Hand-over note: 96-capillary DNA sequencer

I visited an instrument maker that supplies sequencing centres and university core labs. They want a benchtop DNA sequencer that runs 96 capillaries at once, and expect to sell 300 a year. Their customers now stand by to change plates every two hours, and want a full day unattended: twelve runs, one plate each.

**Samples.** Standard 96-well plates (ANSI/SLAS 1, wells at 9 mm), up to 0.5 kg with their holders, some sealed with film. Between runs the tips need water and buffer. Users must be able to add and remove plates while a separation is running.

**Capillaries and chemistry (fixed).** Glass capillaries, 0.15 mm outside and 0.05 mm inside, up to 500 mm from tip to detection. There they lie side by side, 14.4 mm across, in a window part that we buy. The polymer goes in at 6.9 MPa. Separation takes up to 20 kV with the capillaries at 60 °C. The dyes are excited at 488 and 514 nm and read above 520 nm. Users replace the capillaries themselves, from the front and without tools.

**Site.**
- No more than 1100 mm wide, 850 mm deep and 1000 mm high, doors shut, everything included.
- No more than 200 kg.
- 230 V single phase, 2000 W at most.
- Hot exhaust air goes into the lab's 100 mm hose at the rear.

**Safety.** IEC 61010-1, and laser class 1 if there is a laser. Nobody may reach high voltage, a beam or a driven part by opening a door.

**Cost.** About €45,000 to build, with tooling spread over the first year's machines. They were firm that tooling counts.

Processes and suppliers are open.

## Design

**What one run asks for**

- Filling: 96 bores of 0.05 mm, 500 mm long, hold 96 × 0.98 = 94 µL.
- Storage: twelve plates waiting, and room for twelve finished ones.
- Piercing sealed plates: I allow 2 N a point. All 96 at once would take 192 N, so 24 enter at a time, for 48 N.
- High voltage: I set 5 mm of surface path per kV, so 100 mm from the tips to earthed metal.

**Plates travel, glass stays still**

| Choice | Taken | Alternative | Why it loses |
|---|---|---|---|
| Plate to tips | A carrier lifts each plate to a fixed array | Lower the array into the plates | 96 glass fibres flex at every move, beside a window that must stay aligned to 0.05 mm bores |
| Plate store | Two stacks, served from below | Carousel of twelve | About 640 mm across; beside the 626 mm pump and oven bay that is 1266 mm, over the 1100 limit |
| | | Twelve shelves | With 12 mm for the carrier between plates 31 mm high, the lift needs 11 × 43 = 473 mm; the stacks need only 120 |
| Detection | Beams pass through all 96, and a camera sees them together | Scanning head | Each capillary is lit for 1/96 of a sweep, and a moving stage is added |
| Front panels | Vacuum formed | Injection moulded | A metre-wide mould costs six figures, over €300 a machine in the first year |

The arm works under a deck at 338 mm. Above it stand the pump at the left, the oven in the middle and the stacks at the right, behind a partition. Most of the optics lie behind the pump wall, with the detection window in front of it, and most of the electronics at the lower rear.

A stack's guides are 500 mm high. Sixteen plate assemblies at 31 mm take 496 mm.

**Under the deck: three axes and a piercer**

X travels 550 mm, Y 254 mm and Z 120 mm. X and Y use 15 mm ball rails and toothed belts, with 40 mm a motor turn. Z uses a Tr8×2 screw. Its lead angle of about 5° is below the friction angle, so it holds without a brake.

| Drive | Needed | Available |
|---|---|---|
| X | about 5 kg × 2 m/s² + 10 N drag = 20 N | 0.4 N m / 6.4 mm = 63 N; 40 N used as rating |
| Y | about 3 kg × 1.5 m/s² + 10 N = 15 N | the same |
| Z | 140 N at the piercer + 13 N weight; 0.14 N m at 35% efficiency | 0.4 N m; 150 N rated, 300 N at peak, which the short piercing stroke draws on |
| Gripper | 0.5 kg × 2 m/s² = 1 N | 20 N |
| Stack pawls | 0.7 N of spring, rising to 2.4 N | 2 N, rising to 8 N |
| Polymer piston | 59 N; 0.052 N m | 0.4 N m, limited by current |
| Buffer valve | 5.4 N pressure + 6 N spring + 2 N seal = 13.4 N; at 6 mm when shut, 0.08 N m | 0.2 N m |

Square to its rail, the Z load stands 68 mm from the screw. That gives 153 × 68 = 10.4 N m, or 236 N on each of two guide blocks 44 mm apart; an offset of 22 mm sideways adds 77 N. Such blocks bear several kilonewtons.

Two pins clock each joint from slider to carrier. With 0.02 mm of play over 28, 16 and 16 mm, the plate can turn 0.18°. That moves a corner well 0.2 mm.

The eight piercing combs stand at four heights. A sprung guard hides the points and strips the plate off them.

**Pushing polymer at 6.9 MPa**

A 3 mm sapphire piston has 7.07 mm² of area. It needs 49 N for pressure and about 10 N for its seals. A 35 mm stroke delivers 247 µL, more than two fills. Doubling the diameter would take four times the pressure force.

A ball screw of 5 mm lead turns motor current into force predictably, so the current limit sets the pressure. The block is acrylic, which shows trapped air. Hoop stress at its 7 mm seal pocket is about 8 MPa; where passages cross it is higher, and to be worked out, with creep and repeated filling, before it is tested. Polymer leaves just under the seal and flows past the array's end to the valve, carrying air out.

The current limit can't be the only guard. Should it fail, the motor's full torque gives 59 N × 0.4 / 0.052 = 454 N, or over 60 MPa, which could burst the acrylic block. So a relief valve is screwed into the block's front, with a short passage to the chamber. It opens at 8.5 MPa: above the 7.3 that the pump may drift to, and below the 10 that the fittings bear. At the piston's 5 mm/s it has to pass 7.07 × 5 = 35 µL/s, which drips into the tray below. Hoop stress at the seal pocket is then 8 × 8.5 / 6.9 = 10 MPa. How the valve opens with polymer in it, and the block at that pressure, are to be tested.

**Keeping 20 kV inside a warm oven**

The oven floor is 20 mm acetal. Two grooves 16 mm deep ring the tips on its underside, and each adds 32 mm of surface path. The stripper's rods are acetal and the header's screws nylon, all in blind threads, so no metal but the tips crosses the floor. But the surface path over a raised plate to the gripper's aluminium jaw is only about 65 mm. The jaw and its steel pins must become plastic, and the path to the metal behind them must be worked out before release.

About 0.33 m² of foam, 20 to 25 mm thick, and the acetal floor lose some 1.3 W/K: 50 W at 60 °C in a 20 °C room. Two Peltier modules in series take 24 V × 6 A = 144 W, and can be reversed to cool.

**Light through 96 capillaries**

An argon laser, ordered for 488 and 514 nm together, covers both excitation lines; a single-line head would leave one out. A splitter and mirrors send its beam through the ribbon from both ends. Stock camera lenses of 85 and 50 mm reduce the 14.4 mm ribbon to 8.5 mm on the sensor; buying them serves the cost aim. A blower draws the laser's heat into a 100 mm duct.

**Materials and processes at 300 a year**

| Pieces | Material | Process | What it asks of the shape |
|---|---|---|---|
| Frame, deck, walls | steel DC01, 2 mm | laser, mostly folded, welded | open flanges, driver access |
| Outer covers | steel DC01, 1.2 mm | laser; most also folded | edges rounded before paint |
| Front skins | ABS V0, 3 mm | vacuum formed, routed | 1.5° draft; foam tape lets the two outer door skins grow on steel |
| Arm structure | aluminium 6061-T6 | milled, or cut from plate and drilled in jigs | work from two sides |
| Optics mounts | aluminium 6061-T6, black | milled or turned | dowelled seats |
| Stacks, drawer | stainless 304 | laser, folded, welded | side opening for loading |
| Plate bases, retainers | PC | injection moulded | 1° draft; 15 sets a machine, 4,500 a year, carry the moulds |
| Reservoirs | PP | injection moulded | drawn off a core |
| Pump blocks | acrylic | milled and drilled | straight passages |
| Oven floor, carrier | acetal | milled | room for the floor to grow |

Bought: rails, screws, motors, laser, camera, lenses, supplies, fluid fittings, drawer slides and interlock switches.

**Wires, hoses and door circuits**

Cable chains serve X, Y and the stack drawer. The blower's mains lead is sheathed and stays behind the walls. The high-voltage lead goes straight through the oven's rear wall.

The main and oven doors cut motors, high voltage and the laser shutter. The stacker door cuts only the drives, so plates can be changed during a separation. But the drawer, when pulled out, bares 102 × 183 mm of the deck's opening, which leads under the partition to the live tips. It needs a shutter that closes behind the drawer; that isn't in the model yet.

**Building and servicing it**

The arm is built on its own bed and bolted to the base. Supplies follow. The welded upper frame comes down over them onto dowels. Boards, piercer, stacker, pump, oven and optics go in as units, then the array, the front and the covers. For focusing, the rear cover comes off and four screws free the optics hood, which slides out to the rear.

**Check against the brief**

| Target | Verdict |
|---|---|
| 96 capillaries, standard plates | met |
| Twelve plates unattended | met: each stack takes 16, and 12 sample-plate holders come with the machine, one for each run |
| 0.5 kg plates, sealed ones too | met by calculation; piercing force to be tested |
| Water and buffer between runs | met: three reservoirs |
| Plates changed during a run | met in function, as the high voltage stays on; safe only with the deck's shutter |
| 6.9 MPa | to be tested: set against a gauge, but screw efficiency may let it drift between about 6.4 and 7.3 |
| 20 kV | supply rated for it; path to the gripper is too short and must be lengthened, insulation to be tested |
| 60 °C | to be tested; heating power is ample |
| 488/514 nm, read above 520 nm | to be tested: the argon laser is ordered for both lines, and the filter passes light above 520 nm |
| Array changed from the front, no tools | met: thumb screws and a finger-tight fitting |
| 1100 × 850 × 1000 mm | met: 1001 × 737 × 892 over hinges, duct and screw heads |
| 200 kg | met: 180 kg |
| 230 V, 2000 W | to be tested, with little in hand: laser 1380, blower 90, 24 V loads about 465, computer 15; an estimated 1950 W |
| 100 mm hose | met for the laser's heat, through a duct 100 mm outside; how much warm air leaves by the rear cover's slots is to be tested |
| IEC 61010-1, laser class 1, safe doors | open until the deck has its shutter and the gripper its longer surface path; the rest to be tested. If the current limit fails, the relief valve opens at 8.5 MPa, but that the pump block bears this where passages cross isn't shown |
| €45,000 | not costed; formed fronts, folded steel and stock lenses serve it, but parts, labour and the moulds' share over 300 machines are still to be added up |

Weak spots that stay open: the pump has no pressure sensor; it needs one unless the buyer can work with 6.4 to 7.3 MPa, which I have to ask. The valve solenoid has no peak torque above its rating. There is no separate stop button; opening a door stops the drives, and the buyer must say whether a button is wanted too. The laser takes over two thirds of the power; if the total measures over 2000 W, the Peltier modules' current must be cut.

design.py (build123d, millimetres) builds the pieces and their assembly, and ends with product, the parts list, where each made piece names the folder of its shop programs. Its other words: bodies: what moves as one, the first standing still; joins: how the copies of a body hold; joints: a tree, each at 0 in the pose drawn; stops: copies that meet at the end of a range; couples: gears, screws, belts and cables; followers: pushed along until they touch; springs: their two ends; cables: drawn only; order: each copy with the way it comes from, and how far; show: about six seconds of the product at work; carries: the load of its use; yearly: how many are made in a year; spec: the ratings, loads, sizes and flows of such a product; drives: what moves each axis; tools: tool points with their payload; tolerances: datums, sizes and fits that matter, by piece. Part 1 of 7:

FILE: design.py
"""Benchtop DNA sequencer with 96 capillaries: cabinet, XYZ autosampler, stacker, polymer pump, oven, optics, electronics."""

import math

from build123d import *


X, Y, Z = Vector(1, 0, 0), Vector(0, 1, 0), Vector(0, 0, 1)
CUT, KEEP = Mode.SUBTRACT, Mode.INTERSECT


def grid(us, vs):
    return [(u, v) for u in us for v in vs]


def about(half, middle=0):
    return middle - half, middle + half


def row(count, pitch, middle=0):
    return [middle + pitch * (k - (count - 1) / 2) for k in range(count)]


def facing(point, z_dir, x_dir=None):
    return Location(Plane(origin=point, z_dir=z_dir, x_dir=x_dir))


# ---- Cabinet. Its datum is the front left corner, on the floor.
W, D, H = 1000, 650, 890
DUCT_D, DUCT_WALL, DUCT_L = 100, 1.5, 80
FOOT_D, FOOT_H, SKIRT_Z = 65, 38, 75
BASE_Z, BASE_T = 79, 6
FEET = grid((120, W - 120), (85, 585))
PLINTH_IN, PLINTH_R, PLINTH_T = 25, 20, 2.5
BEAM, BEAM_YS = (50, 35, 3), (140, 400)
T, COVER_T, FRAME_IN, LIP = 2, 1.2, 4, 25
FRONT, DECK_Z = 42, 338
UNDER_Z, ROOF_Z, BACK = BASE_Z - BASE_T, H - COVER_T, D - COVER_T
PUMP_WALL_Y, PUMP_WALL_X, OVEN_WALL_Y, LOWER_WALL_Y = 254, 400, 367, 482
LINER_X, PARTITION_X = 126, 752
NICHE_YS, NICHE_ZS, NICHE_D = (75, 195), (362, 595), 70  # in the liner
SIDE_SLOT = (83, 159, 12, 64)  # y, z, width, height
STUD_POINTS, STUD_D, STUD_HEAD, STUD_DROP = [(65, 700), (65, 400), (65, 97), (345, 97), (580, 97)], 5, 9, 10  # the side covers hang in keyholes
DRIVER_D = 11  # holes that let a driver through
WALL_TAB_XS, WALL_TAB_W, BRACE_T = (160, 360), 20, 6
LINER_TAB_ZS, LINER_TAB_H, LINER_SLOT = (450, 760), 36, (4, 42)  # the liner's tabs in the pump wall

# ---- Front
DOOR_D, DOOR_Z, WALL, DRAFT, EDGE_R, CORNER_R, SEAM = 38, 342, 3, 1.5, 4, 16, 2.5
LEFT_SEAM, RIGHT_SEAM, HINGE_SEAM, RIM_GAP, DOOR_RIM = 125, 750, 3.5, 0.5, DOOR_D - 1
STRIP_XS, DOOR_XS, STACKER_DOOR_XS = (0, LEFT_SEAM - HINGE_SEAM / 2), (LEFT_SEAM + HINGE_SEAM / 2, RIGHT_SEAM - SEAM / 2), (RIGHT_SEAM + SEAM / 2, W)
FASCIA_TOP, BEVEL = 334, 14
HOLLOW_X, HOLLOW_HALF, HOLLOW_R = 435, 270, 350
HOLLOW_Y = -math.sqrt(HOLLOW_R**2 - HOLLOW_HALF**2)
WINDOW_XS, WINDOW_ZS, LEDGE_Z, LEDGE_ANGLE = about(277, HOLLOW_X), (367, 602), 422, 12
SLOT_XS, SLOT_ZS = (824, 872), (369, 866)
GASKET_T, GASKET_SHOWS, WINDOW_R = 1, 6, 3.5
STILE_W, STILE_ZS, HINGE_STILE_T, RAIL_H, DOOR_CAP_W, DOOR_CAP_T = 20, (348, 884), 3, 15, 22, 4
DOOR_STILES, STACKER_STILES = (141, 734), (768, 975)
DOOR_RAIL_Z, STACKER_RAIL_ZS = DOOR_Z + 8, (STILE_ZS[0] + RAIL_H / 2, STILE_ZS[1] - RAIL_H / 2)
TAPE_W, TAPE_T = 9, 3  # foam tape between the doors' skins and their steel frames: it takes up the 0.5 by which a skin grows
TUBE_FRONT = WALL + TAPE_T
BUTTON_Z, POWER_X, POWER_D, BUTTON_XS, BUTTON_D = 178, 66, 28, (150, 208), 19
LAMPS = [(105, z) for z in row(3, 13, BUTTON_Z + 2)] + [(787, 294)]
BOSSES = {"fascia": grid((28, W - 28), (140, 270)), "strip": [(28, 420), (28, 800), (104, 615)]}
HINGE_ZS, HINGE_T, DOOR_OPENS, STACKER_OPENS, OVEN_OPENS = (447, 787), 1.5, 180, 128, 90
DOOR_AXIS, STACKER_AXIS, OVEN_AXIS = (LEFT_SEAM, -2.5), (W - 1, DOOR_D + 2), (691, 193)
BARREL_R, KNUCKLE, HINGE_PIN_L = 4, 30, 14
CRANK_REACH, CRANK_H, LEAF_REACH, JAMB_REACH, LEAF_HOLES = 16, 90, 24, 13, (7, 23, 80)
CATCH_ZS, SWITCH_Z, CATCH_XS, MAGNET_D = (700, 560), 750, (736, 768), 15
GRIP_SIZE, GRIP_Y, GRIP_XS = (80, 18), 18.5, (670, 825)  # finger recesses under the doors' free edges

# ---- Plate assembly, about the middle of its foot. The plate is to ANSI/SLAS 1 and 4.
PLATE, WELL_PITCH, CORNER_CUT = (85.48, 127.76, 20), 9, 8
WELLS = grid(row(8, WELL_PITCH), row(12, WELL_PITCH))
TRAY, TRAY_H, TRAY_FOOT, TRAY_LIFT, TRAY_WALL = (94, 136), 31, (80, 124), 5, 2
LID, LID_INSIDE, SKIRT_H, BARB, LID_RIB_US = (93.2, 140.6), (89.9, 137.4), 8, 0.8, about(32.5)
SEPTUM_T, CLIP_W, MOULD_DRAFT, MOULD_R, RIB_T, RIB_VS = 2, 20, 1, 0.6, 1.4, about(30)
SHUT_OFF = 3.5  # the retainer's legs narrow by this angle a side, as do the mould's blades that form their barbs
PLATE_Z, RIM_Z = TRAY_LIFT + TRAY_WALL, TRAY_H - TRAY_WALL
TUB_H, TUB_CAP_T, TUB_CAP_RIB, TUB_CAP_RIB_VS, CUP_DS, CUP_H = 17.5, 2.5, 3, row(3, 3 * WELL_PITCH), (0.6, 4.4), 4.5
FOIL, BOOT, BOOT_AT = (60, 100, 0.5), (12, 11, 10), (-18, 69.7)  # the buffer's heater, and the potting round its lead

# ---- Places that the autosampler serves
FRONT_ROW, LANE, REAR_ROW = 125, 275, 375
STATION_XS = row(3, 102, 588)
ARRAY_X, PARK_X, PIERCER_X = STATION_XS
STACK_X, DRAWER_Z, DRAWER_OUT = 851, 370, 330
OUTPUT_PLATES, INPUT_PLATES = 8, 3  # with the one on the carrier, a holder for each of the day's twelve runs
FORK_W, FORK_L, FORK_Y, NEST_T = 70, 150, FRONT_ROW + 12, 4

X_ENDS, Y_ENDS, Z_STROKE, Z_DRAWN, GRIP_STROKE = (320, 870), (FRONT_ROW - 2, REAR_ROW + 2), 120, 50, 6
BED_T, LINK_T, STAND_T = 8, 8, 12
BED_Z = BASE_Z + BED_T
RAIL_T, RAIL_PITCH, GUIDE_H, GUIDE_W, GUIDE_L = 10, 40, 16, 32, 42  # MGN15C
GUIDE_HOLES, GUIDE_THREAD = grid(about(10), about(12.5)), 4  # MGN15C
RAIL_L = {"x": 670, "y": 350, "z": 210, "pump": 90}
X_RAIL_X, X_RAIL_YS, X_GUIDES = 415, (70, 438), ((-152, 70), (-152, 438), (-212, 438))
BRIDGE_Z, BRIDGE_US, BRIDGE_YS = BED_Z + GUIDE_H, (-236, -176, -114), (52, 412, 455)
BEAM_U, Y_RAIL_Y, Y_RAIL_Z, Y_GUIDES = -116, 250, 142, about(22)
COLUMN_U = BEAM_U + GUIDE_H
Z_FACE = COLUMN_U + LINK_T
Z_RAIL_V, Z_RAIL_Z, Z_GUIDES, SLIDER_T = -20, 209, (127, 171), 16.5
COLUMN_ZS, Z_HOME_AT, Y_HOME_AT, HOME_BAND = (BED_Z + 8, 323), (-43, 125), (100, 119), 3
STOP_D, STOP_H, STOP_ASIDE, OVERRUN = 8, 11, 12, 0.5
STOP_REACH = GUIDE_L / 2 + OVERRUN + STOP_D / 2
X_STAND_Y, X_PULLEY_XS, X_PULLEY_Z, Y_PULLEY_YS, Y_PULLEY_Z = 448, (55, 782), 120, (66, 447), 186
PULLEY_R, BELT_T, BELT_W, BELT_OFF, MM_A_TURN = 5.65, 1.4, 6, 17.5, 40  # GT2, 20 teeth
X_CLAMP_U, Y_CLAMP_V, CLAMP_W, CLAMP_H, BELT_PITCH, TOOTH_H = -182, -25, 14.5, 12, 2, 0.6
MOTOR_W, MOTOR_L, MOTOR_PILOT, SHAFT_D, SHAFT_L, MOTOR_HOLES = 42, 38, 22, 5, 20, grid(about(15.5), about(15.5))  # NEMA 17
HOUSING_L, HOUSING_BACK, CAP_T, BEARING_D, BEARING_W, LEAD = 48, 24, 3, 16, 5, 2  # 625 bearings, Tr8x2
COUPLING_ZS, COUPLING_HUBS, COUPLING_SCREWS, JOURNAL_D = (11, 31), (8, 7), (14.5, 27.5), 4
NUT_Z, NUT_FLANGE, NUT_D, NUT_HOLES = 56, 3.5, 10.2, [(0, v) for v in about(8)]
BALL_LEAD, BALL_NUT_D, BALL_NUT_L, BALL_FLANGE, BALL_NUT_HOLES = 5, 18, 28, (20, 31, 4), [(0, v) for v in about(12.5)]  # ball screw 8 x 5
SCREW_ENDS = {"z": 192, "pump": 132}
Z_MOTOR = (Z_FACE + HOUSING_BACK, 22, 133)
TABLE_Z, POST_D, CARRIER_Z, CARRIER_T, CARRIER_W = Z_MOTOR[2] + NUT_Z + NUT_FLANGE, 28, 300, 12, 64
GRIP_V = TRAY_FOOT[1] / 2 - TRAY_WALL
PAD, PAD_SQUEEZE = (16, 12, 2), 0.4
JAW_V, JAW_T, JAW_PINS = GRIP_V - PAD[2] + PAD_SQUEEZE, 8, [(u, CARRIER_Z - 6) for u in about(15)]
GRIP_AXIS_Z, GRIP_BRACKET_VS = CARRIER_Z - CARRIER_T - 11, (34, 44)
GRIPPER_W, GRIPPER_PILOT, GRIPPER_HOLES = 20, 15, grid(about(7.7), about(7.7, GRIP_AXIS_Z))  # NEMA 8

# ---- Stacker
SLIDE_W, SLIDE_H, SLIDE_YS, SLIDE_Z = 12.7, 27, (46, 496), DRAWER_Z - 15.5
DRAWER_HALF = STACK_X - PARTITION_X - SLIDE_W
CHUTE, GUIDE_T, STACK_H = (96, 142), 1.5, 500
PAWL_TIP, PAWL_STROKE, PAWL_H, TONGUE_T, PAWL_STUDS, PLUNGER_Z, SOLENOID_U = 41, 8, 11.8, 2.5, [(65, v) for v in about(20)], 7, 74
PAWL_BACK, STUB_H, KEY_D = 58, 50, 6
FUNNEL_HALF, FUNNEL_T, FLARE, FLARE_ANGLE = 59, 8, 3, 30
FLAG_U, FLAG_W, FLAG_H = 32, 24, 20
GATE_U, GATE_YS, GATE_ZS, GATE_HINGE_ZS, GATE_OPENS = CHUTE[0] / 2 - 0.3, (FRONT + 2, LANE + 40), (STUB_H + 2, STACK_H - STUB_H - 17), (110, 375), 182

# ---- Pump. Its datum lies on the piston's axis, in its chamber.
PUMP_AT = (275, 222, 505)
BLOCK_XS, BLOCK_YS, BLOCK_ZS = (-35, 24), (-22, 15), (-40, 30)
PISTON_D, CHAMBER_D, PUMP_STROKE, CHAMBER_ZS = 3, 3.8, 35, (-22, 17)
SEAL_D, SEAL_L, SEAL_POCKET = 7, 2.5, 3.5  # a seal fills 71% of its pocket, and 84% at its largest
LANTERN_Z = CHAMBER_ZS[1] + SEAL_POCKET
LANTERN_D, LANTERN_L, LANTERN_RING, LANTERN_RING_Z, TRAP_RISE = 11, BLOCK_ZS[1] - LANTERN_Z, (9.5, 1), 6, 3
LEAD_INS, LEAD_IN_ANGLE = {LANTERN_D: 1.5, SEAL_D: 0.6}, 20  # their lengths at the bores that take a seal, to ISO 3601-2
PASSAGE_D, OUTLET_X, OUTLET_Z, RELIEF_Z, BLOCK_PINS = 2, 7, 14, 2, [(-22, -18), (13, -12)]
PORT_THREAD, PORT_DEPTH = 12, 15  # flat-bottom M6 fluid port
TRAP_Z, SEAL_ZS = LANTERN_Z + TRAP_RISE, (CHAMBER_ZS[1], BLOCK_ZS[1] - SEAL_POCKET)
PUMP_MOTOR_Z, PUMP_RAIL_Z, PUMP_GUIDE_Z, RAM_Z, RAM_T = 217, 90, 105, 74, 16.5
PISTON_TIP_Z, PISTON_HEAD, PISTON_FLOAT = 14, (8, 4), 0.5
LOWER_XS, LOWER_YS, LOWER_ZS = (-20, 35), (-28, HOUSING_BACK), (-94, -72)
JAR_AT, JAR_D, JAR_BORE, JAR_H, JAR_DIP, ANODE_AT, VENT_AT = (10, -5), 46, 42, 58, 19, (4, -12), (-4, -5)
SPIGOT_D, SPIGOT_H, JAR_RING, VALVE_RING = 35.4, 6, (38.5, 2), (4.2, 1)  # O-rings: bore and cord
VALVE_AT, VALVE_D, VALVE_LIFT, SEAT_D, SEAT_Z, VALVE_INLET_Z, VALVE_OUTLET_AT = (16, 8.5), 6, 2, 1, -85.5, -88, (12.4, 8.5)
LEVER_AT, LEVER_T, HUB_R, NOSE_AT, NOSE_R = (8, -53), 5, 7, (8, -6), 3
BOTTLE_AT, BOTTLE_TILT, BOTTLE_D, BOTTLE_CAP_D, BOTTLE_CAP_RIBS = (205, PUMP_WALL_Y - 24, 372), 15, 38, 24, 24
KNURL_D, KNURL_RIBS = 9.5, 12  # the fittings' heads
DRIP_XS, DRIP_YS, DRIP_DEPTH, DRIP_RIM, DRIP_T = (132, 336), (52, 253), 10, 10, 2

# ---- Oven. Its datum is the middle of its back, level with its underside.
OVEN_AT, OVEN_HALF, OVEN_D, OVEN_H, FOAM_T = (547, OVEN_WALL_Y, 462), 143, 172, 398, 20
OVEN_DOOR_XS, OVEN_DOOR_ZS, OVEN_DOOR_D = (377, 690), (425, 862), 30
HANDLE_X, HANDLE_Z, HANDLE_R = 458, 385, 18  # the door reaches down at the left, and is pulled from behind there
FACET_X, FACET_ZS, FACET_ANGLE = 441, (450, 563), 12  # its face falls away to the left of a crease, which runs out slanting
OVEN_MOUTH, OVEN_SEAL_W, OVEN_CATCH_U = ((-108, 101), (22, 372)), 8, -131
DOOR_BOSS_D, BOSS_SEAT_D, BOSS_SEAT_Y, DOOR_BOSSES = 16, 17, WALL - 0.5, grid((395, 620), [443]) + grid((456, 636), (560, 820))
DOOR_NOTCH_HALF, DOOR_NOTCH_Z, SPREADER_Z = 76, OVEN_AT[2] + 12, 70  # all earthed metal keeps 40 mm of air and more from the tips
FLOOR_GAP, FLOOR_SCREW_VS, FLOOR_PIN_VS, PIN_HOLE, PIN_SLOT = 1.5, (-164, -14), (-150, -30), 6.3, 9  # the acetal floor is fast at the left, and grows to the right and the front
SPREADER_T, PELTIER_Z, PELTIER_US, PELTIER_T, SINK_BASE, FIN_H, FLOW_V = 4, 198, about(24), 4, 8, 32, -58
OVEN_FANS, FAN_HOLES, FAN_T = [(u, 328) for u in row(3, 73)], {70: 61.5, 120: 105}, {70: 15, 120: 25}
COMB_U, COMB_Z, COMB_VS, PROBE_AT, PROBE_L = -6, 113, row(12, 7, -106), (31, 145), 26
HEADER, HEADER_R, HEADER_FLANGE, HEADER_H, HEADER_FLOOR, HEADER_ROOM = (77, 114), 6, (92, 129), 32, 8, (73, 109)
HEADER_WINGS, ELECTRODE_Z, TAB_W, TONGUE_OUT, TONGUE_W, TONGUE_PLAY = ((-59, 92), about(28)), 24, 8, 6, 3, 0.25
TUBE_D, TUBE_ZS, CONTACT_AT, CONTACT_D, CONTACT_FOOT, LEAD_Z = 0.7, (-38, 27), (80, 12), 12, 4, 11
GROOVE_W, GROOVE_DEPTH, GROOVE_LOOP, GROOVE_R, GROOVE_PITCH = 3.5, 16, (123, 137), 11.5, 5.5  # round the tips, against creeping current
STRIPPER, STRIPPER_Z, STRIPPER_T, STRIPPER_RISE, STRIPPER_GROOVE_US = (124, 122), -40, 10, 24, (38, 44)
STRIPPER_RODS, ROD_D, ROD_THREAD, STRIPPER_GROOVE_DEPTH = grid(about(54), about(40)), 6, 6, 6
SPRING_POCKET_D, SPRING_POCKET, STRIPPER_POCKET = 9, 8, 8  # the springs' pockets, and their depths in the floor and in the stripper
STRIPPER_ROD_L, SPRING_SEAT_Z = SPRING_POCKET - STRIPPER_Z, STRIPPER_Z + STRIPPER_T - STRIPPER_POCKET
PIERCER_ZS, BLADE_T, BLADE_H, BLADE_BEVEL, BLADE_SINKS = (446, 460), 1.5, 34, 20, (3, 5, 4, 6, 6, 4, 5, 3)
BLADE_SLOT, GUARD_SLOT = 2, 4  # each as wide as its end mill; the blades are set in epoxy
GUARD_ZS, GUARD_RISE, GUARD_ROD_L, GUARD_RODS = (413, 421), 14, 40, [(PIERCER_X + u, LANE + v) for u, v in grid(about(33), about(75))]

# ---- Optics. Their datum is the detection point.
CELL_AT = (350, PUMP_AT[1], PUMP_AT[2] + OUTLET_Z)
BENCH_ZS, BENCH_US, BENCH_VS, BEAM_Z, TOP_BEAM_Z, SPLIT_V, LASER_V = (-149, -129), (-44, 44, 395), (38, 268, 408), -75, 75, 46, 338
SPINE_US, SPINE_VS, SPINE_TOP, CELL_HALF, RIBBON_HALF, BREAK_T = (-28, -16), (-26, 56), TOP_BEAM_Z + 26, 32, 11, 4
CAPILLARY_D, SPLIT_SHIFT = 0.15, 1  # the beams run through the capillaries' middles; the splitter's glass sets the lower one down
MOUNT_W, MOUNT_SCREW_AT, MOUNT_THREAD, MIRROR_D = 25, -12.25, 13, 12.7
BENCH_FEET, BENCH_EAR, BAFFLE_V = [(-58, 85), (-58, 385), (385, LASER_V)], 11, 216.6
STAND_VS, BARREL_D, LASER_US, LASER_TOP, LASER_FOOT, BLOWER_U, DUCT_Z = (83, 128, 173, 210), 50, (70, 355), -5, 6, 230, 50
DARK_VS, DARK_ZS, BAFFLE_PORT = (BENCH_VS[0] - 3, BENCH_VS[2] + 4), (BENCH_ZS[0] + 2, SPINE_TOP + 10), (20, 60)
BENCH_WAY, BENCH_PORT, SHIELD_LAP, HOOD_LAP, BAFFLE_LAP = (-32, 34), (12, 378), 2.5, 18, 10
RISER_H, BENCH_MOUNT_H, MOUNT_SPIGOT = BEAM_Z + SPINE_US[1] - BENCH_ZS[1], CELL_AT[2] + BENCH_ZS[0] - DECK_Z, 12

# ---- Electronics
BOARD_T, STANDOFF_L, BOARD_Z = 2, 10, 245
BOARDS = {"motion": (150, 180, 110), "power": (350, 180, 140), "computer": (505, 96, 90)}  # x, width, height
SUPPLIES = {"5 V": ((180, 279), (540, 622), 30), "24 V": ((310, 525), (520, 635), 50), "laser": ((560, 810), (495, 635), 135)}
INLET_XS, INLET_AT, LAN_AT, TERMINAL_AT, REAR_FAN_AT = (835, 940), (887, 135), (887, 200), (887, 545), (140, 205)
TERMINAL_XS, POLES, EARTH_AT = row(12, 10, TERMINAL_AT[0]), dict(zip(("earth", "neutral", "live"), row(3, 11, TERMINAL_AT[1]))), (958, 578)
HV_XS, HV_YS, HV_H = (412, 522), (410, 480), 50
READER_AT, READER_T, LAMP_AT = (W - FRAME_IN - T, LANE, CARRIER_Z + 9), 18, (185, PUMP_WALL_Y, 640)
LOWER_PORTS, DECK_PORTS, PORT_D, MIDDLE_PORT_D, SMALL_PORT_D = [(100, 165), (585, 240)], [(250, 560), (790, 590)], 40, 20, 12
PUMP_PORT, ANODE_PORT, SWITCH_PORT, LASER_PORT, EARTH_PORT = (255, 799), (235, 448), (385, SWITCH_Z), (590, 444), (550, 584)
FOIL_PORT, BLOWER_PORT, READER_PORT = (290, DECK_Z + 14), (700, 520), (975, READER_AT[2])
HV_PORT, OVEN_PORT, OVEN_SWITCH_PORT = (ARRAY_X + CONTACT_AT[0] - OVEN_AT[0], LEAD_Z), (0, 280), (T + 12 - OVEN_D, SWITCH_Z - OVEN_AT[2])
LINK_L, LINK_W, LINK_H, CHAIN_R = 25, 31, 14, {"x": 32, "y": 48, "drawer": 48}  # the cable chains' end links and bends
TROUGH_XS, TROUGH_Y, TROUGH_Z, X_CHAIN_Y, Y_CHAIN_U, DRAWER_CHAIN_X = (60, 555), 444, 216, 464, -153, 782
MAST_Y, MAST_U, EAR_Z = 436, -222, Y_PULLEY_Z + 22
CHAIN_TOPS = {name: z + 2 * CHAIN_R[name] for name, z in (("x", TROUGH_Z), ("y", BRIDGE_Z + LINK_T), ("drawer", DRAWER_Z))}
PLUGS = {"motion": {"x motor": (64, -45), "y motor": (32, -45), "z motor": (0, -45), "pump motor": (-32, -45), "gripper": (-64, -45),
                    "encoders": (48, 46, 4, 12), "sensors": (-15, 46, 7, 10), "link": (-55.5, 46), "supply": (-76, -2)},
         "power": {"panel": (52, 61, 7, 8), "doors": (6, 61, 3, 12), "link": (-20, 60.5), "thermistors": (-34, 61, 2, 8), "fans": (58, 43, 6, 8), "supply": (-74, 27),
                   "heater": (52, 11), "lamp": (66, 11), "camera": (78, 11), "high voltage": (4, -22), "laser": (18, -22), "shutter": (29, -22), "buffer heater": (52, -22),
                   "peltier": (-68, -60), "motors": (-36, -60), "valve": (18, -60), "pawls": (52, -60, 4, 12)}}  # middle; count and pitch


def sockets(board, name):
    u, v, *several = PLUGS[board][name]
    return grid(row(*several or (1, 0), u), [v])


CABINET = Pos(0, 0, 0)
X_CAR, Y_CAR, Z_CAR = Pos(ARRAY_X, 0, 0), Pos(ARRAY_X, LANE, 0), Pos(ARRAY_X, LANE, Z_DRAWN)
DRAWER, PUMP, OVEN, OPTICS = Pos(STACK_X, 0, DRAWER_Z), Pos(PUMP_AT), Pos(OVEN_AT), Pos(CELL_AT)
ARRAY = Pos(ARRAY_X, LANE, OVEN_AT[2])
OVEN_DOOR = Pos(0, OVEN_AXIS[1] - 2 - OVEN_DOOR_D, 0)
BOTTLE, READER = Pos(BOTTLE_AT) * Rot(0, BOTTLE_TILT, 0), Pos(READER_AT) * Rot(0, 0, -90)

DOOR_HINGES = [Pos(*DOOR_AXIS, z) for z in HINGE_ZS]
BUTT_HINGES = [Pos(*STACKER_AXIS, z) for z in HINGE_ZS] + [Pos(*OVEN_AXIS, z) for z in (520, 800)]
HINGE_STILES = [Pos(x, 0, 0) for x in (DOOR_STILES[0], STACKER_STILES[1])]
LATCH_STILES = [Pos(x, 0, 0) for x in (DOOR_STILES[1], STACKER_STILES[0])]
CATCH_FACES = [(CATCH_XS[0], FRONT), (CATCH_XS[1], FRONT), (OVEN_AT[0] + OVEN_CATCH_U, OVEN_WALL_Y - OVEN_D)]
CATCHES = [facing((x, y, z), -Y) for (x, y), count in zip(CATCH_FACES, (1, 1, 2)) for z in CATCH_ZS[:count]]
SWITCHES = [facing((x, y + T, SWITCH_Z), Y, Z) for x, y in CATCH_FACES]

RAILS = {"x": [Pos(X_RAIL_X, y, BED_Z) for y in X_RAIL_YS],
         "y": [X_CAR * facing((BEAM_U, Y_RAIL_Y, Y_RAIL_Z), X, Y)],
         "z": [Y_CAR * facing((Z_FACE, Z_RAIL_V, Z_RAIL_Z), X, Z)],
         "pump": [PUMP * facing((0, HOUSING_BACK, PUMP_RAIL_Z), -Y, Z)]}
GUIDES = {"x": [X_CAR * Pos(u, y, BED_Z) for u, y in X_GUIDES],
          "y": [Y_CAR * facing((BEAM_U, v, Y_RAIL_Z), X, Y) for v in Y_GUIDES],
          "z": [Z_CAR * facing((Z_FACE, Z_RAIL_V, z), X, Z) for z in Z_GUIDES],
          "pump": [PUMP * facing((0, HOUSING_BACK, PUMP_GUIDE_Z), -Y, Z)]}
X_MOTOR, X_IDLER = (facing((x, X_STAND_Y, X_PULLEY_Z), Y, X) for x in X_PULLEY_XS)
Y_IDLER, Y_MOTOR = (X_CAR * facing((BEAM_U - STAND_T, y, Y_PULLEY_Z), X, -Y) for y in Y_PULLEY_YS)
Z_DRIVE, PUMP_DRIVE = Y_CAR * Pos(Z_MOTOR), PUMP * facing((0, 0, PUMP_MOTOR_Z), -Z, -Y)
MOTORS, SCREW_DRIVES = [X_MOTOR, Y_MOTOR, Z_DRIVE, PUMP_DRIVE], [Z_DRIVE, PUMP_DRIVE]
NUTS = [Z_DRIVE * Pos(0, 0, NUT_Z + Z_DRAWN), PUMP_DRIVE * Pos(0, 0, NUT_Z)]
CLAMPS = [X_CAR * Pos(X_CLAMP_U, BRIDGE_YS[2], X_PULLEY_Z - PULLEY_R - BELT_T),
          Y_CAR * facing((COLUMN_U, Y_CLAMP_V, Y_PULLEY_Z - PULLEY_R - BELT_T), Z, Y)]
BUFFERS = [facing((X_PULLEY_XS[0] + MOTOR_W / 2, X_STAND_Y + 6, BRIDGE_Z + 4), X), facing((X_PULLEY_XS[1] - 18, X_STAND_Y + 6, BRIDGE_Z + 4), -X)]
END_STOPS = {"y": [X_CAR * facing((BEAM_U, y, Y_RAIL_Z - STOP_ASIDE), X) for y in (Y_ENDS[0] + Y_GUIDES[0] - STOP_REACH, Y_ENDS[1] + Y_GUIDES[1] + STOP_REACH)],
             "z": [Y_CAR * facing((Z_FACE, Z_RAIL_V - STOP_ASIDE, z), X) for z in (Z_GUIDES[0] - STOP_REACH, Z_GUIDES[1] + Z_STROKE + STOP_REACH)]}  # beside the rails, in the blocks' way
SENSORS = {"x": [Pos(110, 400, BED_Z)], "y": [X_CAR * facing((BEAM_U, *Y_HOME_AT), X, Y)], "z": [Y_CAR * facing((Z_FACE, *Z_HOME_AT), X, Z)],
           "pump": [PUMP * facing((-23, HOUSING_BACK, 125), -Y, Z)], "stacks": [facing((PARTITION_X, y, DRAWER_Z + 22), X, Y) for y in (FRONT_ROW, LANE)],
           "drawer": [Pos(STACK_X + FLAG_U, SLIDE_YS[1] - T / 2, DECK_Z)]}

SLIDES = [facing((STACK_X + s * (STACK_X - PARTITION_X), 0, SLIDE_Z), -s * X, Y) for s in (-1, 1)]
STACK_GUIDES = [DRAWER * Pos(0, y, z) * Rot(a, 0, 0) for y in (FRONT_ROW, LANE) for z, a in ((0, 0), (STACK_H, 180))]
PAWLS = [DRAWER * Pos(0, y, 0) * Rot(0, 0, a) for y in (FRONT_ROW, LANE) for a in (0, 180)]
STACK_KEYS = [DRAWER * Pos((KEY_D - CHUTE[0]) / 2, y + (CHUTE[1] - KEY_D) / 2, 0) for y in (FRONT_ROW, LANE)]
GATE_HINGES = [DRAWER * Pos(GATE_U - BARREL_R - 0.5, FRONT_ROW - CHUTE[1] / 2 - GUIDE_T - BARREL_R - 0.5, z) for z in GATE_HINGE_ZS]
BLADES = [facing((x - BLADE_T / 2, LANE, PIERCER_ZS[0] + sink - BLADE_H), X, Y) for x, sink in zip(row(8, WELL_PITCH, PIERCER_X), BLADE_SINKS)]
STACK_Z = DRAWER_Z + TONGUE_T - TRAY_LIFT
SAMPLES = [Z_CAR * Pos(0, 0, CARRIER_Z - TRAY_LIFT), *(Pos(STACK_X, FRONT_ROW, STACK_Z + TRAY_H * k) for k in range(OUTPUT_PLATES)),
           *(Pos(STACK_X, LANE, STACK_Z + TRAY_H * k) for k in range(INPUT_PLATES))]
RESERVOIRS = [Pos(x, FRONT_ROW, DECK_Z) for x in STATION_XS]  # the first holds the buffer, and is heated

PORTS = [PUMP * facing(p, way) for p, way in (((OUTLET_X, BLOCK_YS[0], OUTLET_Z), -Y), ((0, BLOCK_YS[0], TRAP_Z), -Y), ((BLOCK_XS[0], 0, TRAP_Z), -X),
                                              ((VALVE_AT[0], LOWER_YS[0], VALVE_INLET_Z), -Y))]
CHECK_VALVE, ARRAY_PORT = PUMP * facing((0, 0, BLOCK_ZS[0]), -Z), PUMP * facing((BLOCK_XS[1], 0, OUTLET_Z), X)
RELIEF_PORT = PUMP * facing((0, BLOCK_YS[0], RELIEF_Z), -Y)
PIN_SEATS = [PUMP * facing((x, HOUSING_BACK, z), -Y) for x, z in BLOCK_PINS]
ROTARY = PUMP * facing((LEVER_AT[0], HOUSING_BACK + LINK_T, LEVER_AT[1]), -Y, X)
VALVE = PUMP * Pos(*VALVE_AT, SEAT_Z + VALVE_LIFT)

SPREADER_V = -T - FOAM_T - SPREADER_T
FLOW_Z, FLOW_POSTS = 102, grid(about(108), (110, 270))
SMALL_FANS = [OVEN * facing((u, FLOW_V + T, z), Y, X) for u, z in OVEN_FANS]
BIG_FANS = [OVEN * facing((0, SINK_BASE + FIN_H, PELTIER_Z), Y, X), facing((REAR_FAN_AT[0], BACK, REAR_FAN_AT[1]), -Y, X)]
THERMAL_PARTS = [OVEN * facing((u, SPREADER_V, 250), -Y, X) for u in about(60)]
AIR_PROBE = OVEN * facing((PROBE_AT[0], FLOW_V + T, PROBE_AT[1]), -Y)

FOLDS = [(0, BEAM_Z - SPLIT_SHIFT, -45), (0, TOP_BEAM_Z, -135), (SPLIT_V, TOP_BEAM_Z, 135), (SPLIT_V, BEAM_Z, -45)]  # three mirrors and the splitter
*MIRRORS, SPLITTER = [OPTICS * Pos(SPINE_US[1], v, z) * Rot(a, 0, 0) * facing((0, 0, 0), X, Z) for v, z, a in FOLDS]
MIRRORS.insert(0, OPTICS * Pos(0, LASER_V, BEAM_Z + SPINE_US[1]) * Rot(0, 0, -45))
LENS_STANDS = [OPTICS * Pos(0, v, 0) for v in STAND_VS]
BENCH_MOUNTS = [OPTICS * Pos(u, v, BENCH_ZS[0]) for u, v in BENCH_FEET]
CAMERA_FAN = OPTICS * Pos(0, STAND_VS[3] + 60, DARK_ZS[1])
COVER_STUDS = [facing((x, y, z), way) for x, way in ((COVER_T, X), (W - COVER_T, -X)) for y, z in STUD_POINTS]
BOARD_PLACES = {name: facing((x, LOWER_WALL_Y + STANDOFF_L, BOARD_Z), Y, -X) for name, (x, w, h) in BOARDS.items()}
BOARD_HOLES = {name: grid(about(w / 2 - 5), about(h / 2 - 5)) for name, (x, w, h) in BOARDS.items()}
EARTH_TABS = {"Deck": [facing((TERMINAL_XS[4], POLES["earth"], DECK_Z - T), -Z), Pos(545, 500, DECK_Z)], "Oven case": [OVEN * facing((73, 0, 338), Y)],
              "Left cover": [facing((COVER_T, 580, 270), X)], "Right cover": [facing((W - COVER_T, POLES["earth"], 200), -X)],
              "Top cover": [facing((795, 602, ROOF_Z), -Z)], "Rear cover": [facing((TERMINAL_XS[7], BACK, 295), -Y)]}
CHAIN_ENDS = {"x": [Pos(372, X_CHAIN_Y, TROUGH_Z), X_CAR * Pos(MAST_U, X_CHAIN_Y, CHAIN_TOPS["x"])],
              "y": [X_CAR * facing((Y_CHAIN_U, 262, BRIDGE_Z + LINK_T), Z, Y), Y_CAR * facing((Y_CHAIN_U, 12, CHAIN_TOPS["y"]), Z, Y)],
              "drawer": [facing((DRAWER_CHAIN_X, 322, CHAIN_TOPS["drawer"]), Z, -Y), facing((DRAWER_CHAIN_X, 398, DRAWER_Z), Z, -Y)]}  # fixed and moving; the chain leaves along -x

# ---- Screws, nuts and washers. Set screws, and the screws of the moving axes, are fitted with thread-locking compound.
PITCH = {2: 0.4, 3: 0.5, 4: 0.7, 5: 0.8, 6: 1, 12: 1.75}
CLEARANCE = {2: 2.4, 3: 3.4, 4: 4.5, 5: 5.5, 6: 6.6}
HEADS = {"ISO4762": {2: (3.8, 2, 1.5), 3: (5.5, 3, 2.5), 4: (7, 4, 3), 5: (8.5, 5, 4), 6: (10, 6, 5)}, "ISO7380": {3: (5.7, 1.65, 2), 4: (7.6, 2.2, 2.5), 5: (9.5, 2.75, 3)}}
WASHERS = {3: (7, 3.2, 0.5), 4: (9, 4.3, 0.8), 5: (10, 5.3, 1)}  # ISO 7089: outside, bore, thickness
LOCK_NUTS = {4: (7, 3.2, 5), 5: (8, 4.7, 6.2), 6: (10, 5.2, 7)}  # ISO 10511: flats, their height, whole height
CLINCH_NUTS = {3: (4.2, 6.3, 1.5), 4: (5.4, 7.9, 2)}  # hole, body, height
DOWEL_D, DOWEL_L, DOWEL_SEAT, DOWEL_FIT, DOWEL_SLIP, DOWEL_DEPTH = 4, 10, 3.98, 4.02, 4.1, 7  # ISO 2338
DOWEL_PROUD, DIAMOND_SHANK, DIAMOND_SEAT, DIAMOND_LAND, DIAMOND_SUNK = 5, (5, 6), (4.98, 6.5), 1, 0.2  # shank and seat: diameter and length
HARDWARE = {}


class Hardware:
    """Standard parts of one kind, at their places."""

    def __init__(self, kind, places):
        earlier = HARDWARE.setdefault(kind, [])
        self.places, self.names = places, [f"{kind}-{len(earlier) + k + 1}" for k in range(len(places))]
        earlier += places


def behind(places, depth):
    """So far down the -z of each place, and turned to face that way."""
    return [p * Pos(0, 0, -depth) * Rot(180, 0, 0) for p in places]


class Screws(Hardware):
    """Like screws: they enter at the points, given in each of the datums; they point one way and clamp a thickness, the grip. nut: the depth at which a lock nut bears."""

    def __init__(self, kind, datums, points, way, grip, washer=False, nut=0):
        self.d, self.length = (int(n) for n in kind.split(" M")[1].split("x"))
        lift = WASHERS[self.d][2] if washer else 0
        self.grip, self.local = grip + lift, [facing(p, -way) * Pos(0, 0, lift) for p in points]
        super().__init__(kind, [datum * p for datum in (datums if isinstance(datums, list) else [datums]) for p in self.local])
        self.washers = Hardware(f"Washer M{self.d}", [p * Pos(0, 0, -lift) for p in self.places]).names if washer else []
        self.nuts = Hardware(f"Lock nut M{self.d}", behind(self.places, nut)).names if nut else []

    def seen_from(self, datum):
        return self.local if datum is None else [datum.inverse() * p for p in self.places]


class Dowels(Hardware):
    """Dowels that are pressed into a level face at the points, and stand so proud of it."""

    def __init__(self, datums, points, proud=DOWEL_PROUD):
        self.faces = [datum * Pos(p) for datum in (datums if isinstance(datums, list) else [datums]) for p in points]
        super().__init__(f"Dowel {DOWEL_D}x{DOWEL_L}", [p * Pos(0, 0, proud - DOWEL_L) for p in self.faces])


def on_x(x, points):
    return [(x, y, z) for y, z in points]


def on_y(y, points):
    return [(x, y, z) for x, z in points]


def on_z(z, points):
    return [(x, y, z) for x, y in points]


def rail_holes(axis):
    return row((RAIL_L[axis] - 10) // RAIL_PITCH + 1, RAIL_PITCH)


# Cabinet
FRAME_BOLTS = Screws("Button M5x8", CABINET, on_z(BASE_Z + T, grid((19, W - 19), (130, 410, 560))), -Z, T)
FRAME_DOWELS = Dowels(CABINET, on_z(BASE_Z, grid((19, W - 19), [270])))
SIDE_TOP = Screws("Button M4x6", CABINET, on_z(H, grid((15, W - 15), (90, 345, 600))), -Z, COVER_T)
SIDE_REAR = Screws("Button M4x6", CABINET, on_y(D, grid((15, W - 15), (130, 480, 830))), -Y, COVER_T)
TOP_SCREWS = Screws("Button M4x6", CABINET, on_z(H, grid((42, W - 42), (90, 600)) + [(LINER_X - 15, 200), (PARTITION_X - 15, 200), (W / 2, D - 17)]), -Z, COVER_T)
REAR_SCREWS = Screws("Button M4x6", CABINET, on_y(D, grid((42, W - 42), (130, 480, 830)) + [(W / 2, H - 35)]), -Y, COVER_T)
FASCIA_SCREWS = Screws("Cap M4x10", CABINET, on_y(FRONT + T, BOSSES["fascia"]), -Y, T)
STRIP_SCREWS = Screws("Cap M4x10", CABINET, on_y(FRONT + T, BOSSES["strip"]), -Y, T)
CRANK_DOOR = Screws("Button M3x5", DOOR_HINGES, on_y(DOOR_D + T - DOOR_AXIS[1], grid([CRANK_REACH], LEAF_HOLES)), -Y, T)
CRANK_FRAME = Screws("Button M3x6", DOOR_HINGES, on_y(FRONT - T - DOOR_AXIS[1], [(-CRANK_REACH, -z) for z in LEAF_HOLES]), Y, T)
STACKER_LEAF, OVEN_LEAF = (Screws("Button M3x5", h, on_y(HINGE_T - 2, grid([-LEAF_REACH], LEAF_HOLES[:2])), -Y, HINGE_T) for h in (BUTT_HINGES[:2], BUTT_HINGES[2:]))
STACKER_JAMB, OVEN_JAMB = (Screws("Button M3x5", h, on_y(2 - HINGE_T, [(-JAMB_REACH, -z) for z in LEAF_HOLES[:2]]), Y, HINGE_T) for h in (BUTT_HINGES[:2], BUTT_HINGES[2:]))
DOOR_SWITCH_SCREWS, OVEN_SWITCH_SCREWS = (Screws("Button M3x8", s, on_z(-T, grid(about(14), [0])), Z, T) for s in (SWITCHES[:2], SWITCHES[2:]))
NEST_SCREWS = Screws("Button M4x12", CABINET, on_z(DECK_Z + NEST_T, grid(about(51, PARK_X), (60, 190))), -Z, NEST_T + T)
PARK_SCREWS = Screws("Button M4x8", CABINET, on_z(DECK_Z + NEST_T, grid(about(25, PARK_X), [REAR_ROW + 78])), -Z, NEST_T)
LAMP_SCREWS = Screws("Button M3x8", Pos(LAMP_AT), on_y(T, grid([0], about(60))), -Y, T)
READER_SCREWS = Screws("Cap M3x20", READER, on_y(-READER_T, [(-18, -9), (18, 9)]), Y, READER_T)
PIERCER_SCREWS = Screws("Cap M5x16", CABINET, on_y(OVEN_WALL_Y + T, grid(row(3, 22, PIERCER_X), [sum(PIERCER_ZS) / 2])), -Y, T)
PIERCER_SIDE_SCREWS = Screws("Button M5x12", CABINET, on_x(PARTITION_X, grid(about(40, LANE), [sum(PIERCER_ZS) / 2])), -X, T)
CLIP_SCREWS = Screws("Button M4x10", BOTTLE, on_y(24 + T, grid(about(19), [8])), -Y, T)

# Autosampler
BED_BOLTS = Screws("Cap M5x14", CABINET, on_z(BED_Z, grid((60, 845), (75, 362)) + grid([X_RAIL_X], (95, 470))), -Z, BED_T)
RAIL_SCREWS = {axis: Screws("Cap M3x12", RAILS[axis], on_z(RAIL_T - 4.5, [(rail_holes(axis)[k], 0) for k in used]), -Z, RAIL_T - 4.5)
               for axis, used in (("x", (0, 3, 8, 12, 16)), ("y", (0, 3, 6, 8)), ("z", (0, 1, 4, 5)), ("pump", (0, 2)))}
GUIDE_SCREWS = {axis: Screws(kind, GUIDES[axis], on_z(GUIDE_H + grip, GUIDE_HOLES), -Z, grip, washer=axis == "x")
                for axis, kind, grip in (("x", "Cap M3x12", 8), ("y", "Cap M3x8", 4.5), ("z", "Cap M3x20", SLIDER_T), ("pump", "Cap M3x20", RAM_T))}
X_STAND_SCREWS, IDLER_STAND_SCREWS = (Screws("Cap M4x16", CABINET, on_z(BASE_Z, grid(about(12, x), [X_STAND_Y + STAND_T / 2])), Z, BED_T) for x in X_PULLEY_XS)
BEAM_SCREWS = Screws("Cap M5x16", X_CAR, on_z(BRIDGE_Z, grid([BEAM_U - STAND_T / 2], (130, 270, 390))), Z, LINK_T)
X_MOTOR_SCREWS, Y_MOTOR_SCREWS = (Screws("Cap M3x12", m, on_z(8, MOTOR_HOLES), -Z, 8) for m in (X_MOTOR, Y_MOTOR))
Z_TIE_SCREWS, PUMP_TIE_SCREWS = (Screws("Cap M3x55", m, on_z(HOUSING_L + CAP_T, MOTOR_HOLES), -Z, HOUSING_L + CAP_T) for m in SCREW_DRIVES)
Z_HOUSING_SCREWS, PUMP_HOUSING_SCREWS = (Screws("Cap M5x16", m, on_x(-HOUSING_BACK - LINK_T, grid(about(8), [35])), X, LINK_T) for m in SCREW_DRIVES)
Z_NUT_SCREWS = Screws("Cap M3x8", NUTS[0], on_z(0, NUT_HOLES), Z, NUT_FLANGE)
PUMP_NUT_SCREWS = Screws("Cap M3x10", NUTS[1], on_z(BALL_NUT_L - BALL_FLANGE[2], BALL_NUT_HOLES), Z, BALL_FLANGE[2])
X_CLAMP_MOUNT, Y_CLAMP_MOUNT = (Screws("Cap M3x20", c, on_y(CLAMP_W, grid(about(14), [-CLAMP_H / 2])), -Y, CLAMP_W) for c in CLAMPS)
X_CLAMP_SCREWS, Y_CLAMP_SCREWS = (Screws("Cap M3x12", c, on_z(5.5, grid(about(5), [3.5])), -Z, 5.5) for c in CLAMPS)
SET_POINTS = [[(6, 0, 9.5)]] * 2 + [[(d / 2 + 3.5, 0, z) for d, z in zip((SHAFT_D, JOURNAL_D), COUPLING_SCREWS)]] * 2
SET_SCREWS = [Screws("Set M3x4", m, points, -X, 0) for m, points in zip(MOTORS, SET_POINTS)]
IDLER_WASHERS = Hardware("Washer M5", behind([X_IDLER, Y_IDLER], 0))
IDLER_NUTS = Hardware("Lock nut M5", behind([X_IDLER, Y_IDLER], WASHERS[5][2]))
BEARING_NUTS = Hardware("Lock nut M5", behind(SCREW_DRIVES, 2 * BEARING_W - HOUSING_L))
SENSOR_SCREWS = {name: Screws("Cap M3x8", places, on_z(3, grid(about(8.5), [0])), -Z, 3) for name, places in SENSORS.items()}
TABLE_SCREWS = Screws("Cap M5x16", Z_CAR, on_z(TABLE_Z + LINK_T, grid([Z_FACE + GUIDE_H + SLIDER_T / 2], about(6, Z_RAIL_V))), -Z, LINK_T)
POST_SCREWS = Screws("Cap M4x16", Z_CAR, on_z(TABLE_Z, grid(about(8), [0])), Z, LINK_T)
CARRIER_SCREWS = Screws("Cap M4x16", Z_CAR, on_z(CARRIER_Z - 5, grid(about(8), [0])), -Z, CARRIER_T - 5)
GRIP_BRACKET_SCREWS = Screws("Cap M3x12", Z_CAR, on_z(CARRIER_Z - 6, grid(about(23), [sum(GRIP_BRACKET_VS) / 2])), -Z, CARRIER_T - 6)
GRIPPER_SCREWS = Screws("Cap M2x10", Z_CAR, on_y(GRIP_BRACKET_VS[0] + 8, GRIPPER_HOLES), -Y, 8)
BED_DOWELS = Dowels(CABINET, on_z(BASE_Z, grid((60, 854), [220])))
RAIL_DOWELS = Dowels(CABINET, on_z(BED_Z, grid(about(300, X_RAIL_X), [X_RAIL_YS[1] + 7.5 + DOWEL_D / 2])), proud=3)  # the rear rail is pushed against them
# Two pins in reamed holes clock each joint from the slider to the carrier: all three together turn by 0.2 degree at most.
# The slider's stand furthest apart, so one of them is a diamond pin, which takes up the scatter of the holes' distance.
SLIDER_PINS = grid([Z_FACE + GUIDE_H + SLIDER_T / 2], about(14, Z_RAIL_V))
SLIDER_DOWELS, DIAMOND_PIN = Dowels(Z_CAR, on_z(TABLE_Z, SLIDER_PINS[:1])), Pos(*SLIDER_PINS[1], TABLE_Z)
TABLE_DOWELS, POST_DOWELS = (Dowels(Z_CAR, on_z(z, grid([0], about(8)))) for z in (TABLE_Z + LINK_T, CARRIER_Z - CARRIER_T))
LINK_SCREWS = {name: [Screws("Button M3x5", end, on_z(T, grid(about(6), [0])), -Z, T) for end in ends] for name, ends in CHAIN_ENDS.items()}
TROUGH_SCREWS = Screws("Button M4x8", CABINET, on_y(LOWER_WALL_Y + T, grid((80, 250, 450), [TROUGH_Z - 13])), -Y, T)
MAST_SCREWS = Screws("Button M4x8", X_CAR, on_z(EAR_Z + T, grid([BEAM_U - STAND_T / 2], (MAST_Y + 10, MAST_Y + 19))), -Z, T)
CHAIN_BRACKET_SCREWS = Screws("Button M4x8", Y_CAR, on_x(COLUMN_U - T, grid((0, 20), [CHAIN_TOPS["y"] + 11])), X, T)

# Stacker
SLIDE_OUTER = Screws("Button M4x6", SLIDES, on_z(-T, grid((110, 270, 470), [0])), Z, T)
SLIDE_INNER = Screws("Button M4x6", SLIDES, on_z(SLIDE_W + T, grid((70, 200, 440), [0])), -Z, T)
SOLENOID_SCREWS = Screws("Button M3x5", PAWLS, on_z(-T, grid([SOLENOID_U + 4], about(7))), Z, T)
SHOULDERS = Screws("Shoulder M4x8", PAWLS, on_z(0, PAWL_STUDS), -Z, 0, nut=T)
FUNNEL_SCREWS = Screws("Button M4x8", DRAWER, on_z(0, grid(about(FUNNEL_HALF - 4.5), (FRONT_ROW - 40, LANE + 40))), -Z, T)

# Pump
PUMP_BOLTS = Screws("Button M5x8", PUMP, on_y(HOUSING_BACK + LINK_T + T, grid(about(20), (60, PUMP_MOTOR_Z - 13)) + [(0, -15)]), -Y, T)
GLAND_SCREWS = Screws("Cap M3x10", PUMP, on_z(BLOCK_ZS[1] + CAP_T, [(-10, 7), (10, -7)]), -Z, CAP_T)
KEEPER_SCREWS = Screws("Cap M3x8", PUMP, on_z(RAM_Z - T, grid(about(11), [0])), Z, T)
LOWER_SCREWS = Screws("Cap M4x60", PUMP, on_y(LOWER_YS[0], grid((-13, 29), [sum(LOWER_ZS) / 2])), Y, LOWER_YS[1] - LOWER_YS[0], washer=True)
ROTARY_SCREWS = Screws("Cap M3x12", ROTARY, on_z(LINK_T, grid([0], about(14))), -Z, LINK_T)
LEVER_SCREW = Screws("Set M3x4", ROTARY, [(-6.5, 0, HOUSING_BACK + LINK_T - VALVE_AT[1])], X, 0)
HOOD_SCREWS = [Screws("Button M3x8", PUMP, on_x(s * (30 + COVER_T), grid([HOUSING_BACK + LINK_T / 2], (80, PUMP_MOTOR_Z - 28))), -s * X, COVER_T) for s in (-1, 1)]

# Oven
OVEN_NUTS = grid(about(110), (50, 350))
OVEN_BOLTS = Screws("Button M5x8", OVEN, on_y(T, OVEN_NUTS), -Y, 2 * T)
REAR_PINS = [OVEN * facing((u, 8, FOAM_T / 2), -Y) for u in about(110)]  # half in the floor: their holes end well short of its grooves
SIDE_PINS = [OVEN * facing((OVEN_HALF - T - FLOOR_GAP + 8, v, FOAM_T / 2), -X) for v in FLOOR_PIN_VS]
FLOOR_SCREWS = Screws("Button M4x12", OVEN, on_x(-OVEN_HALF, grid(FLOOR_SCREW_VS, [FOAM_T / 2])), X, T)
SINK_POINTS = grid(about(42), about(55, PELTIER_Z))
SINK_MOUNT = Screws("Button M4x8", OVEN, on_y(-T, SINK_POINTS), Y, T)
SINK_SCREWS = Screws("Cap M4x35", OVEN, on_y(SPREADER_V, grid(about(28), about(28, PELTIER_Z))), Y, -SPREADER_V, washer=True)
FLOW_SCREWS = Screws("Button M4x8", OVEN, on_y(FLOW_V, FLOW_POSTS), Y, T)
SMALL_FAN_SCREWS = Screws("Button M4x25", SMALL_FANS, on_z(-T, [(h, h) for h in about(FAN_HOLES[70] / 2)]), Z, T, nut=T + FAN_T[70])
SINK_FAN_SCREWS = Screws("Cap M4x30", BIG_FANS[0], on_z(FAN_T[120], grid(*[about(FAN_HOLES[120] / 2)] * 2)), -Z, FAN_T[120])
THERMAL_SCREWS = Screws("Button M3x6", THERMAL_PARTS, [(0, 0, 2)], -Z, 2)
HEADER_SCREWS = Screws("Nylon thumb M4x25", ARRAY, on_z(HEADER_H + CAP_T, [(-52, 0), (52, -16)]), -Z, HEADER_H + CAP_T - FOAM_T)
DOOR_BOSS_SCREWS = Screws("Button M4x10", OVEN_DOOR, on_y(OVEN_DOOR_D, DOOR_BOSSES), -Y, T)

# Optics
BENCH_SCREWS = Screws("Cap M6x30", BENCH_MOUNTS, [(0, 0, 20)], -Z, 20)
SPINE_SCREWS = Screws("Cap M5x30", OPTICS, on_z(BENCH_ZS[0], grid([sum(SPINE_US) / 2], (0, 42))), Z, 20)
STAND_SCREWS = Screws("Cap M5x30", LENS_STANDS, on_z(BENCH_ZS[0], grid(about(25), [0])), Z, 20)
SPINE_DOWELS = Dowels(OPTICS, on_z(BENCH_ZS[1], grid([sum(SPINE_US) / 2], (-14, 28))))
STAND_DOWELS = Dowels(LENS_STANDS, on_z(BENCH_ZS[1], grid(about(12), [0])))
FOCUS_SCREWS = Screws("Set M4x12", LENS_STANDS, [(0, 0, BARREL_D / 2 + 12)], -Z, 0)
LASER_SCREWS = Screws("Cap M5x16", OPTICS, on_z(BENCH_ZS[1] + LASER_FOOT, grid((LASER_US[0] - 8, LASER_US[1] + 8), about(45, LASER_V))), -Z, LASER_FOOT)
SHUTTER_SCREWS = Screws("Cap M3x10", OPTICS, on_z(BENCH_ZS[1] + 4, grid([31], about(23, LASER_V))), -Z, 4)
POST_NUT = Hardware("Lock nut M6", behind([SPLITTER], SPINE_US[1] - SPINE_US[0]))
MOUNT_SCREWS = Screws("Cap M4x16", MIRRORS[1:], [(MOUNT_SCREW_AT, 0, -8)], Z, 8)
RISER_SCREW = Screws("Cap M4x70", MIRRORS[0], [(MOUNT_SCREW_AT, 0, -RISER_H - 20)], Z, RISER_H + 20)
BLOWER_SCREWS = Screws("Cap M4x10", OPTICS, on_z(LASER_TOP + 3, grid(about(100, BLOWER_U), about(48, LASER_V))), -Z, 3)
CELL_SCREWS = Screws("Cap M4x16", OPTICS, on_x(SPINE_US[1] - 8, grid([19], about(22))), X, 8)
CELL_THUMBS = Screws("Thumb M4x25", OPTICS, on_y(SPINE_VS[0], [(16, z) for z in about(22)]), Y, -8 - SPINE_VS[0])
SHIELD_SCREWS = Screws("Button M3x8", OPTICS, on_y(SPINE_VS[0] - COVER_T, grid([sum(SPINE_US) / 2], (-105, 50))), Y, COVER_T)
DARK_SCREWS = [Screws("Button M4x8", OPTICS, on_x(s * (BENCH_US[1] + COVER_T), grid((160, 240), [sum(BENCH_ZS) / 2])), -s * X, COVER_T) for s in (-1, 1)]
DARK_TOP_SCREWS = Screws("Button M4x6", OPTICS, on_z(DARK_ZS[1], grid([BENCH_US[1] - 8], (70, 190))), -Z, COVER_T)
CAMERA_FAN_SCREWS = Screws("Button M4x25", CAMERA_FAN, on_z(-COVER_T, [(h, h) for h in about(FAN_HOLES[70] / 2)]), Z, COVER_T, nut=COVER_T + FAN_T[70])

# Electronics
SUPPLY_LUGS = {name: grid((xs[0] - 6, xs[1] + 6), (ys[0] + 15, ys[1] - 20)) for name, (xs, ys, h) in SUPPLIES.items()}
SUPPLY_SCREWS = {name: Screws("Button M4x8", CABINET, on_z(BASE_Z + T, lugs), -Z, T) for name, lugs in SUPPLY_LUGS.items()}
HV_SCREWS = Screws("Button M4x8", CABINET, on_z(DECK_Z - T, grid((HV_XS[0] + 15, HV_XS[1] - 15), [sum(HV_YS) / 2])), Z, T)
BOARD_SCREWS = {name: Screws("Button M3x8", BOARD_PLACES[name], on_z(BOARD_T, BOARD_HOLES[name]), -Z, BOARD_T) for name in BOARDS}
BRACKET_SCREWS = Screws("Button M4x8", CABINET, on_z(BASE_Z + T, grid((INLET_XS[0] + 12, INLET_XS[1] - 12), [D - 20])), -Z, T)
INLET_SCREWS = Screws("Button M3x8", CABINET, on_y(D - 4, grid(about(36, INLET_AT[0]), [INLET_AT[1]])), -Y, T)
LAN_SCREWS = Screws("Button M3x8", CABINET, on_y(D - 4, grid(about(15, LAN_AT[0]), [LAN_AT[1]])), -Y, T)
TERMINAL_SCREWS = Screws("Cap M4x12", CABINET, on_z(BASE_Z + 6, grid(about(68, TERMINAL_AT[0]), [TERMINAL_AT[1]])), -Z, 6)
EARTH_SCREW = Screws("Button M4x6", CABINET, [(*EARTH_AT, BASE_Z + 1.5)], -Z, 1.5)
REAR_FAN_SCREWS = Screws("Button M4x35", BIG_FANS[1], on_z(-COVER_T, grid(*[about(FAN_HOLES[120] / 2)] * 2)), Z, COVER_T, nut=COVER_T + FAN_T[120])


def clinched(*patterns, xs=(0, W), t=T):
    """Clinch nuts behind a sheet of thickness t, for those of the screws that lie between the xs."""
    nuts = Hardware(f"Clinch nut M{patterns[0].d}", [p for s in patterns for p in behind(s.places, s.grip + t) if xs[0] < p.position.X < xs[1]])
    nuts.hole = CLINCH_NUTS[patterns[0].d][0]
    return nuts


# Screws that go into sheet have clinch nuts
COVER_SCREWS = (SIDE_TOP, SIDE_REAR, TOP_SCREWS, REAR_SCREWS)
CLINCHED = {"Left frame": [clinched(*COVER_SCREWS, xs=(0, 2 * LIP))], "Right frame": [clinched(*COVER_SCREWS, xs=(W - 2 * LIP, W)), clinched(STACKER_JAMB)],
            "Liner": [clinched(TOP_SCREWS, xs=(LINER_X - LIP, LINER_X)), clinched(CRANK_FRAME)],
            "Partition": [clinched(TOP_SCREWS, xs=(PARTITION_X - LIP, PARTITION_X)), clinched(SENSOR_SCREWS["stacks"])],
            "Top rail": [clinched(*COVER_SCREWS, xs=about(LIP, W / 2))], "Deck": [clinched(PARK_SCREWS), clinched(SENSOR_SCREWS["drawer"])],
            "Chain trough": [clinched(TROUGH_SCREWS)], "Oven bezel": [clinched(OVEN_JAMB)], "Oven door plate": [clinched(OVEN_LEAF)],
            "Optics side": [clinched(DARK_TOP_SCREWS, t=COVER_T)]}
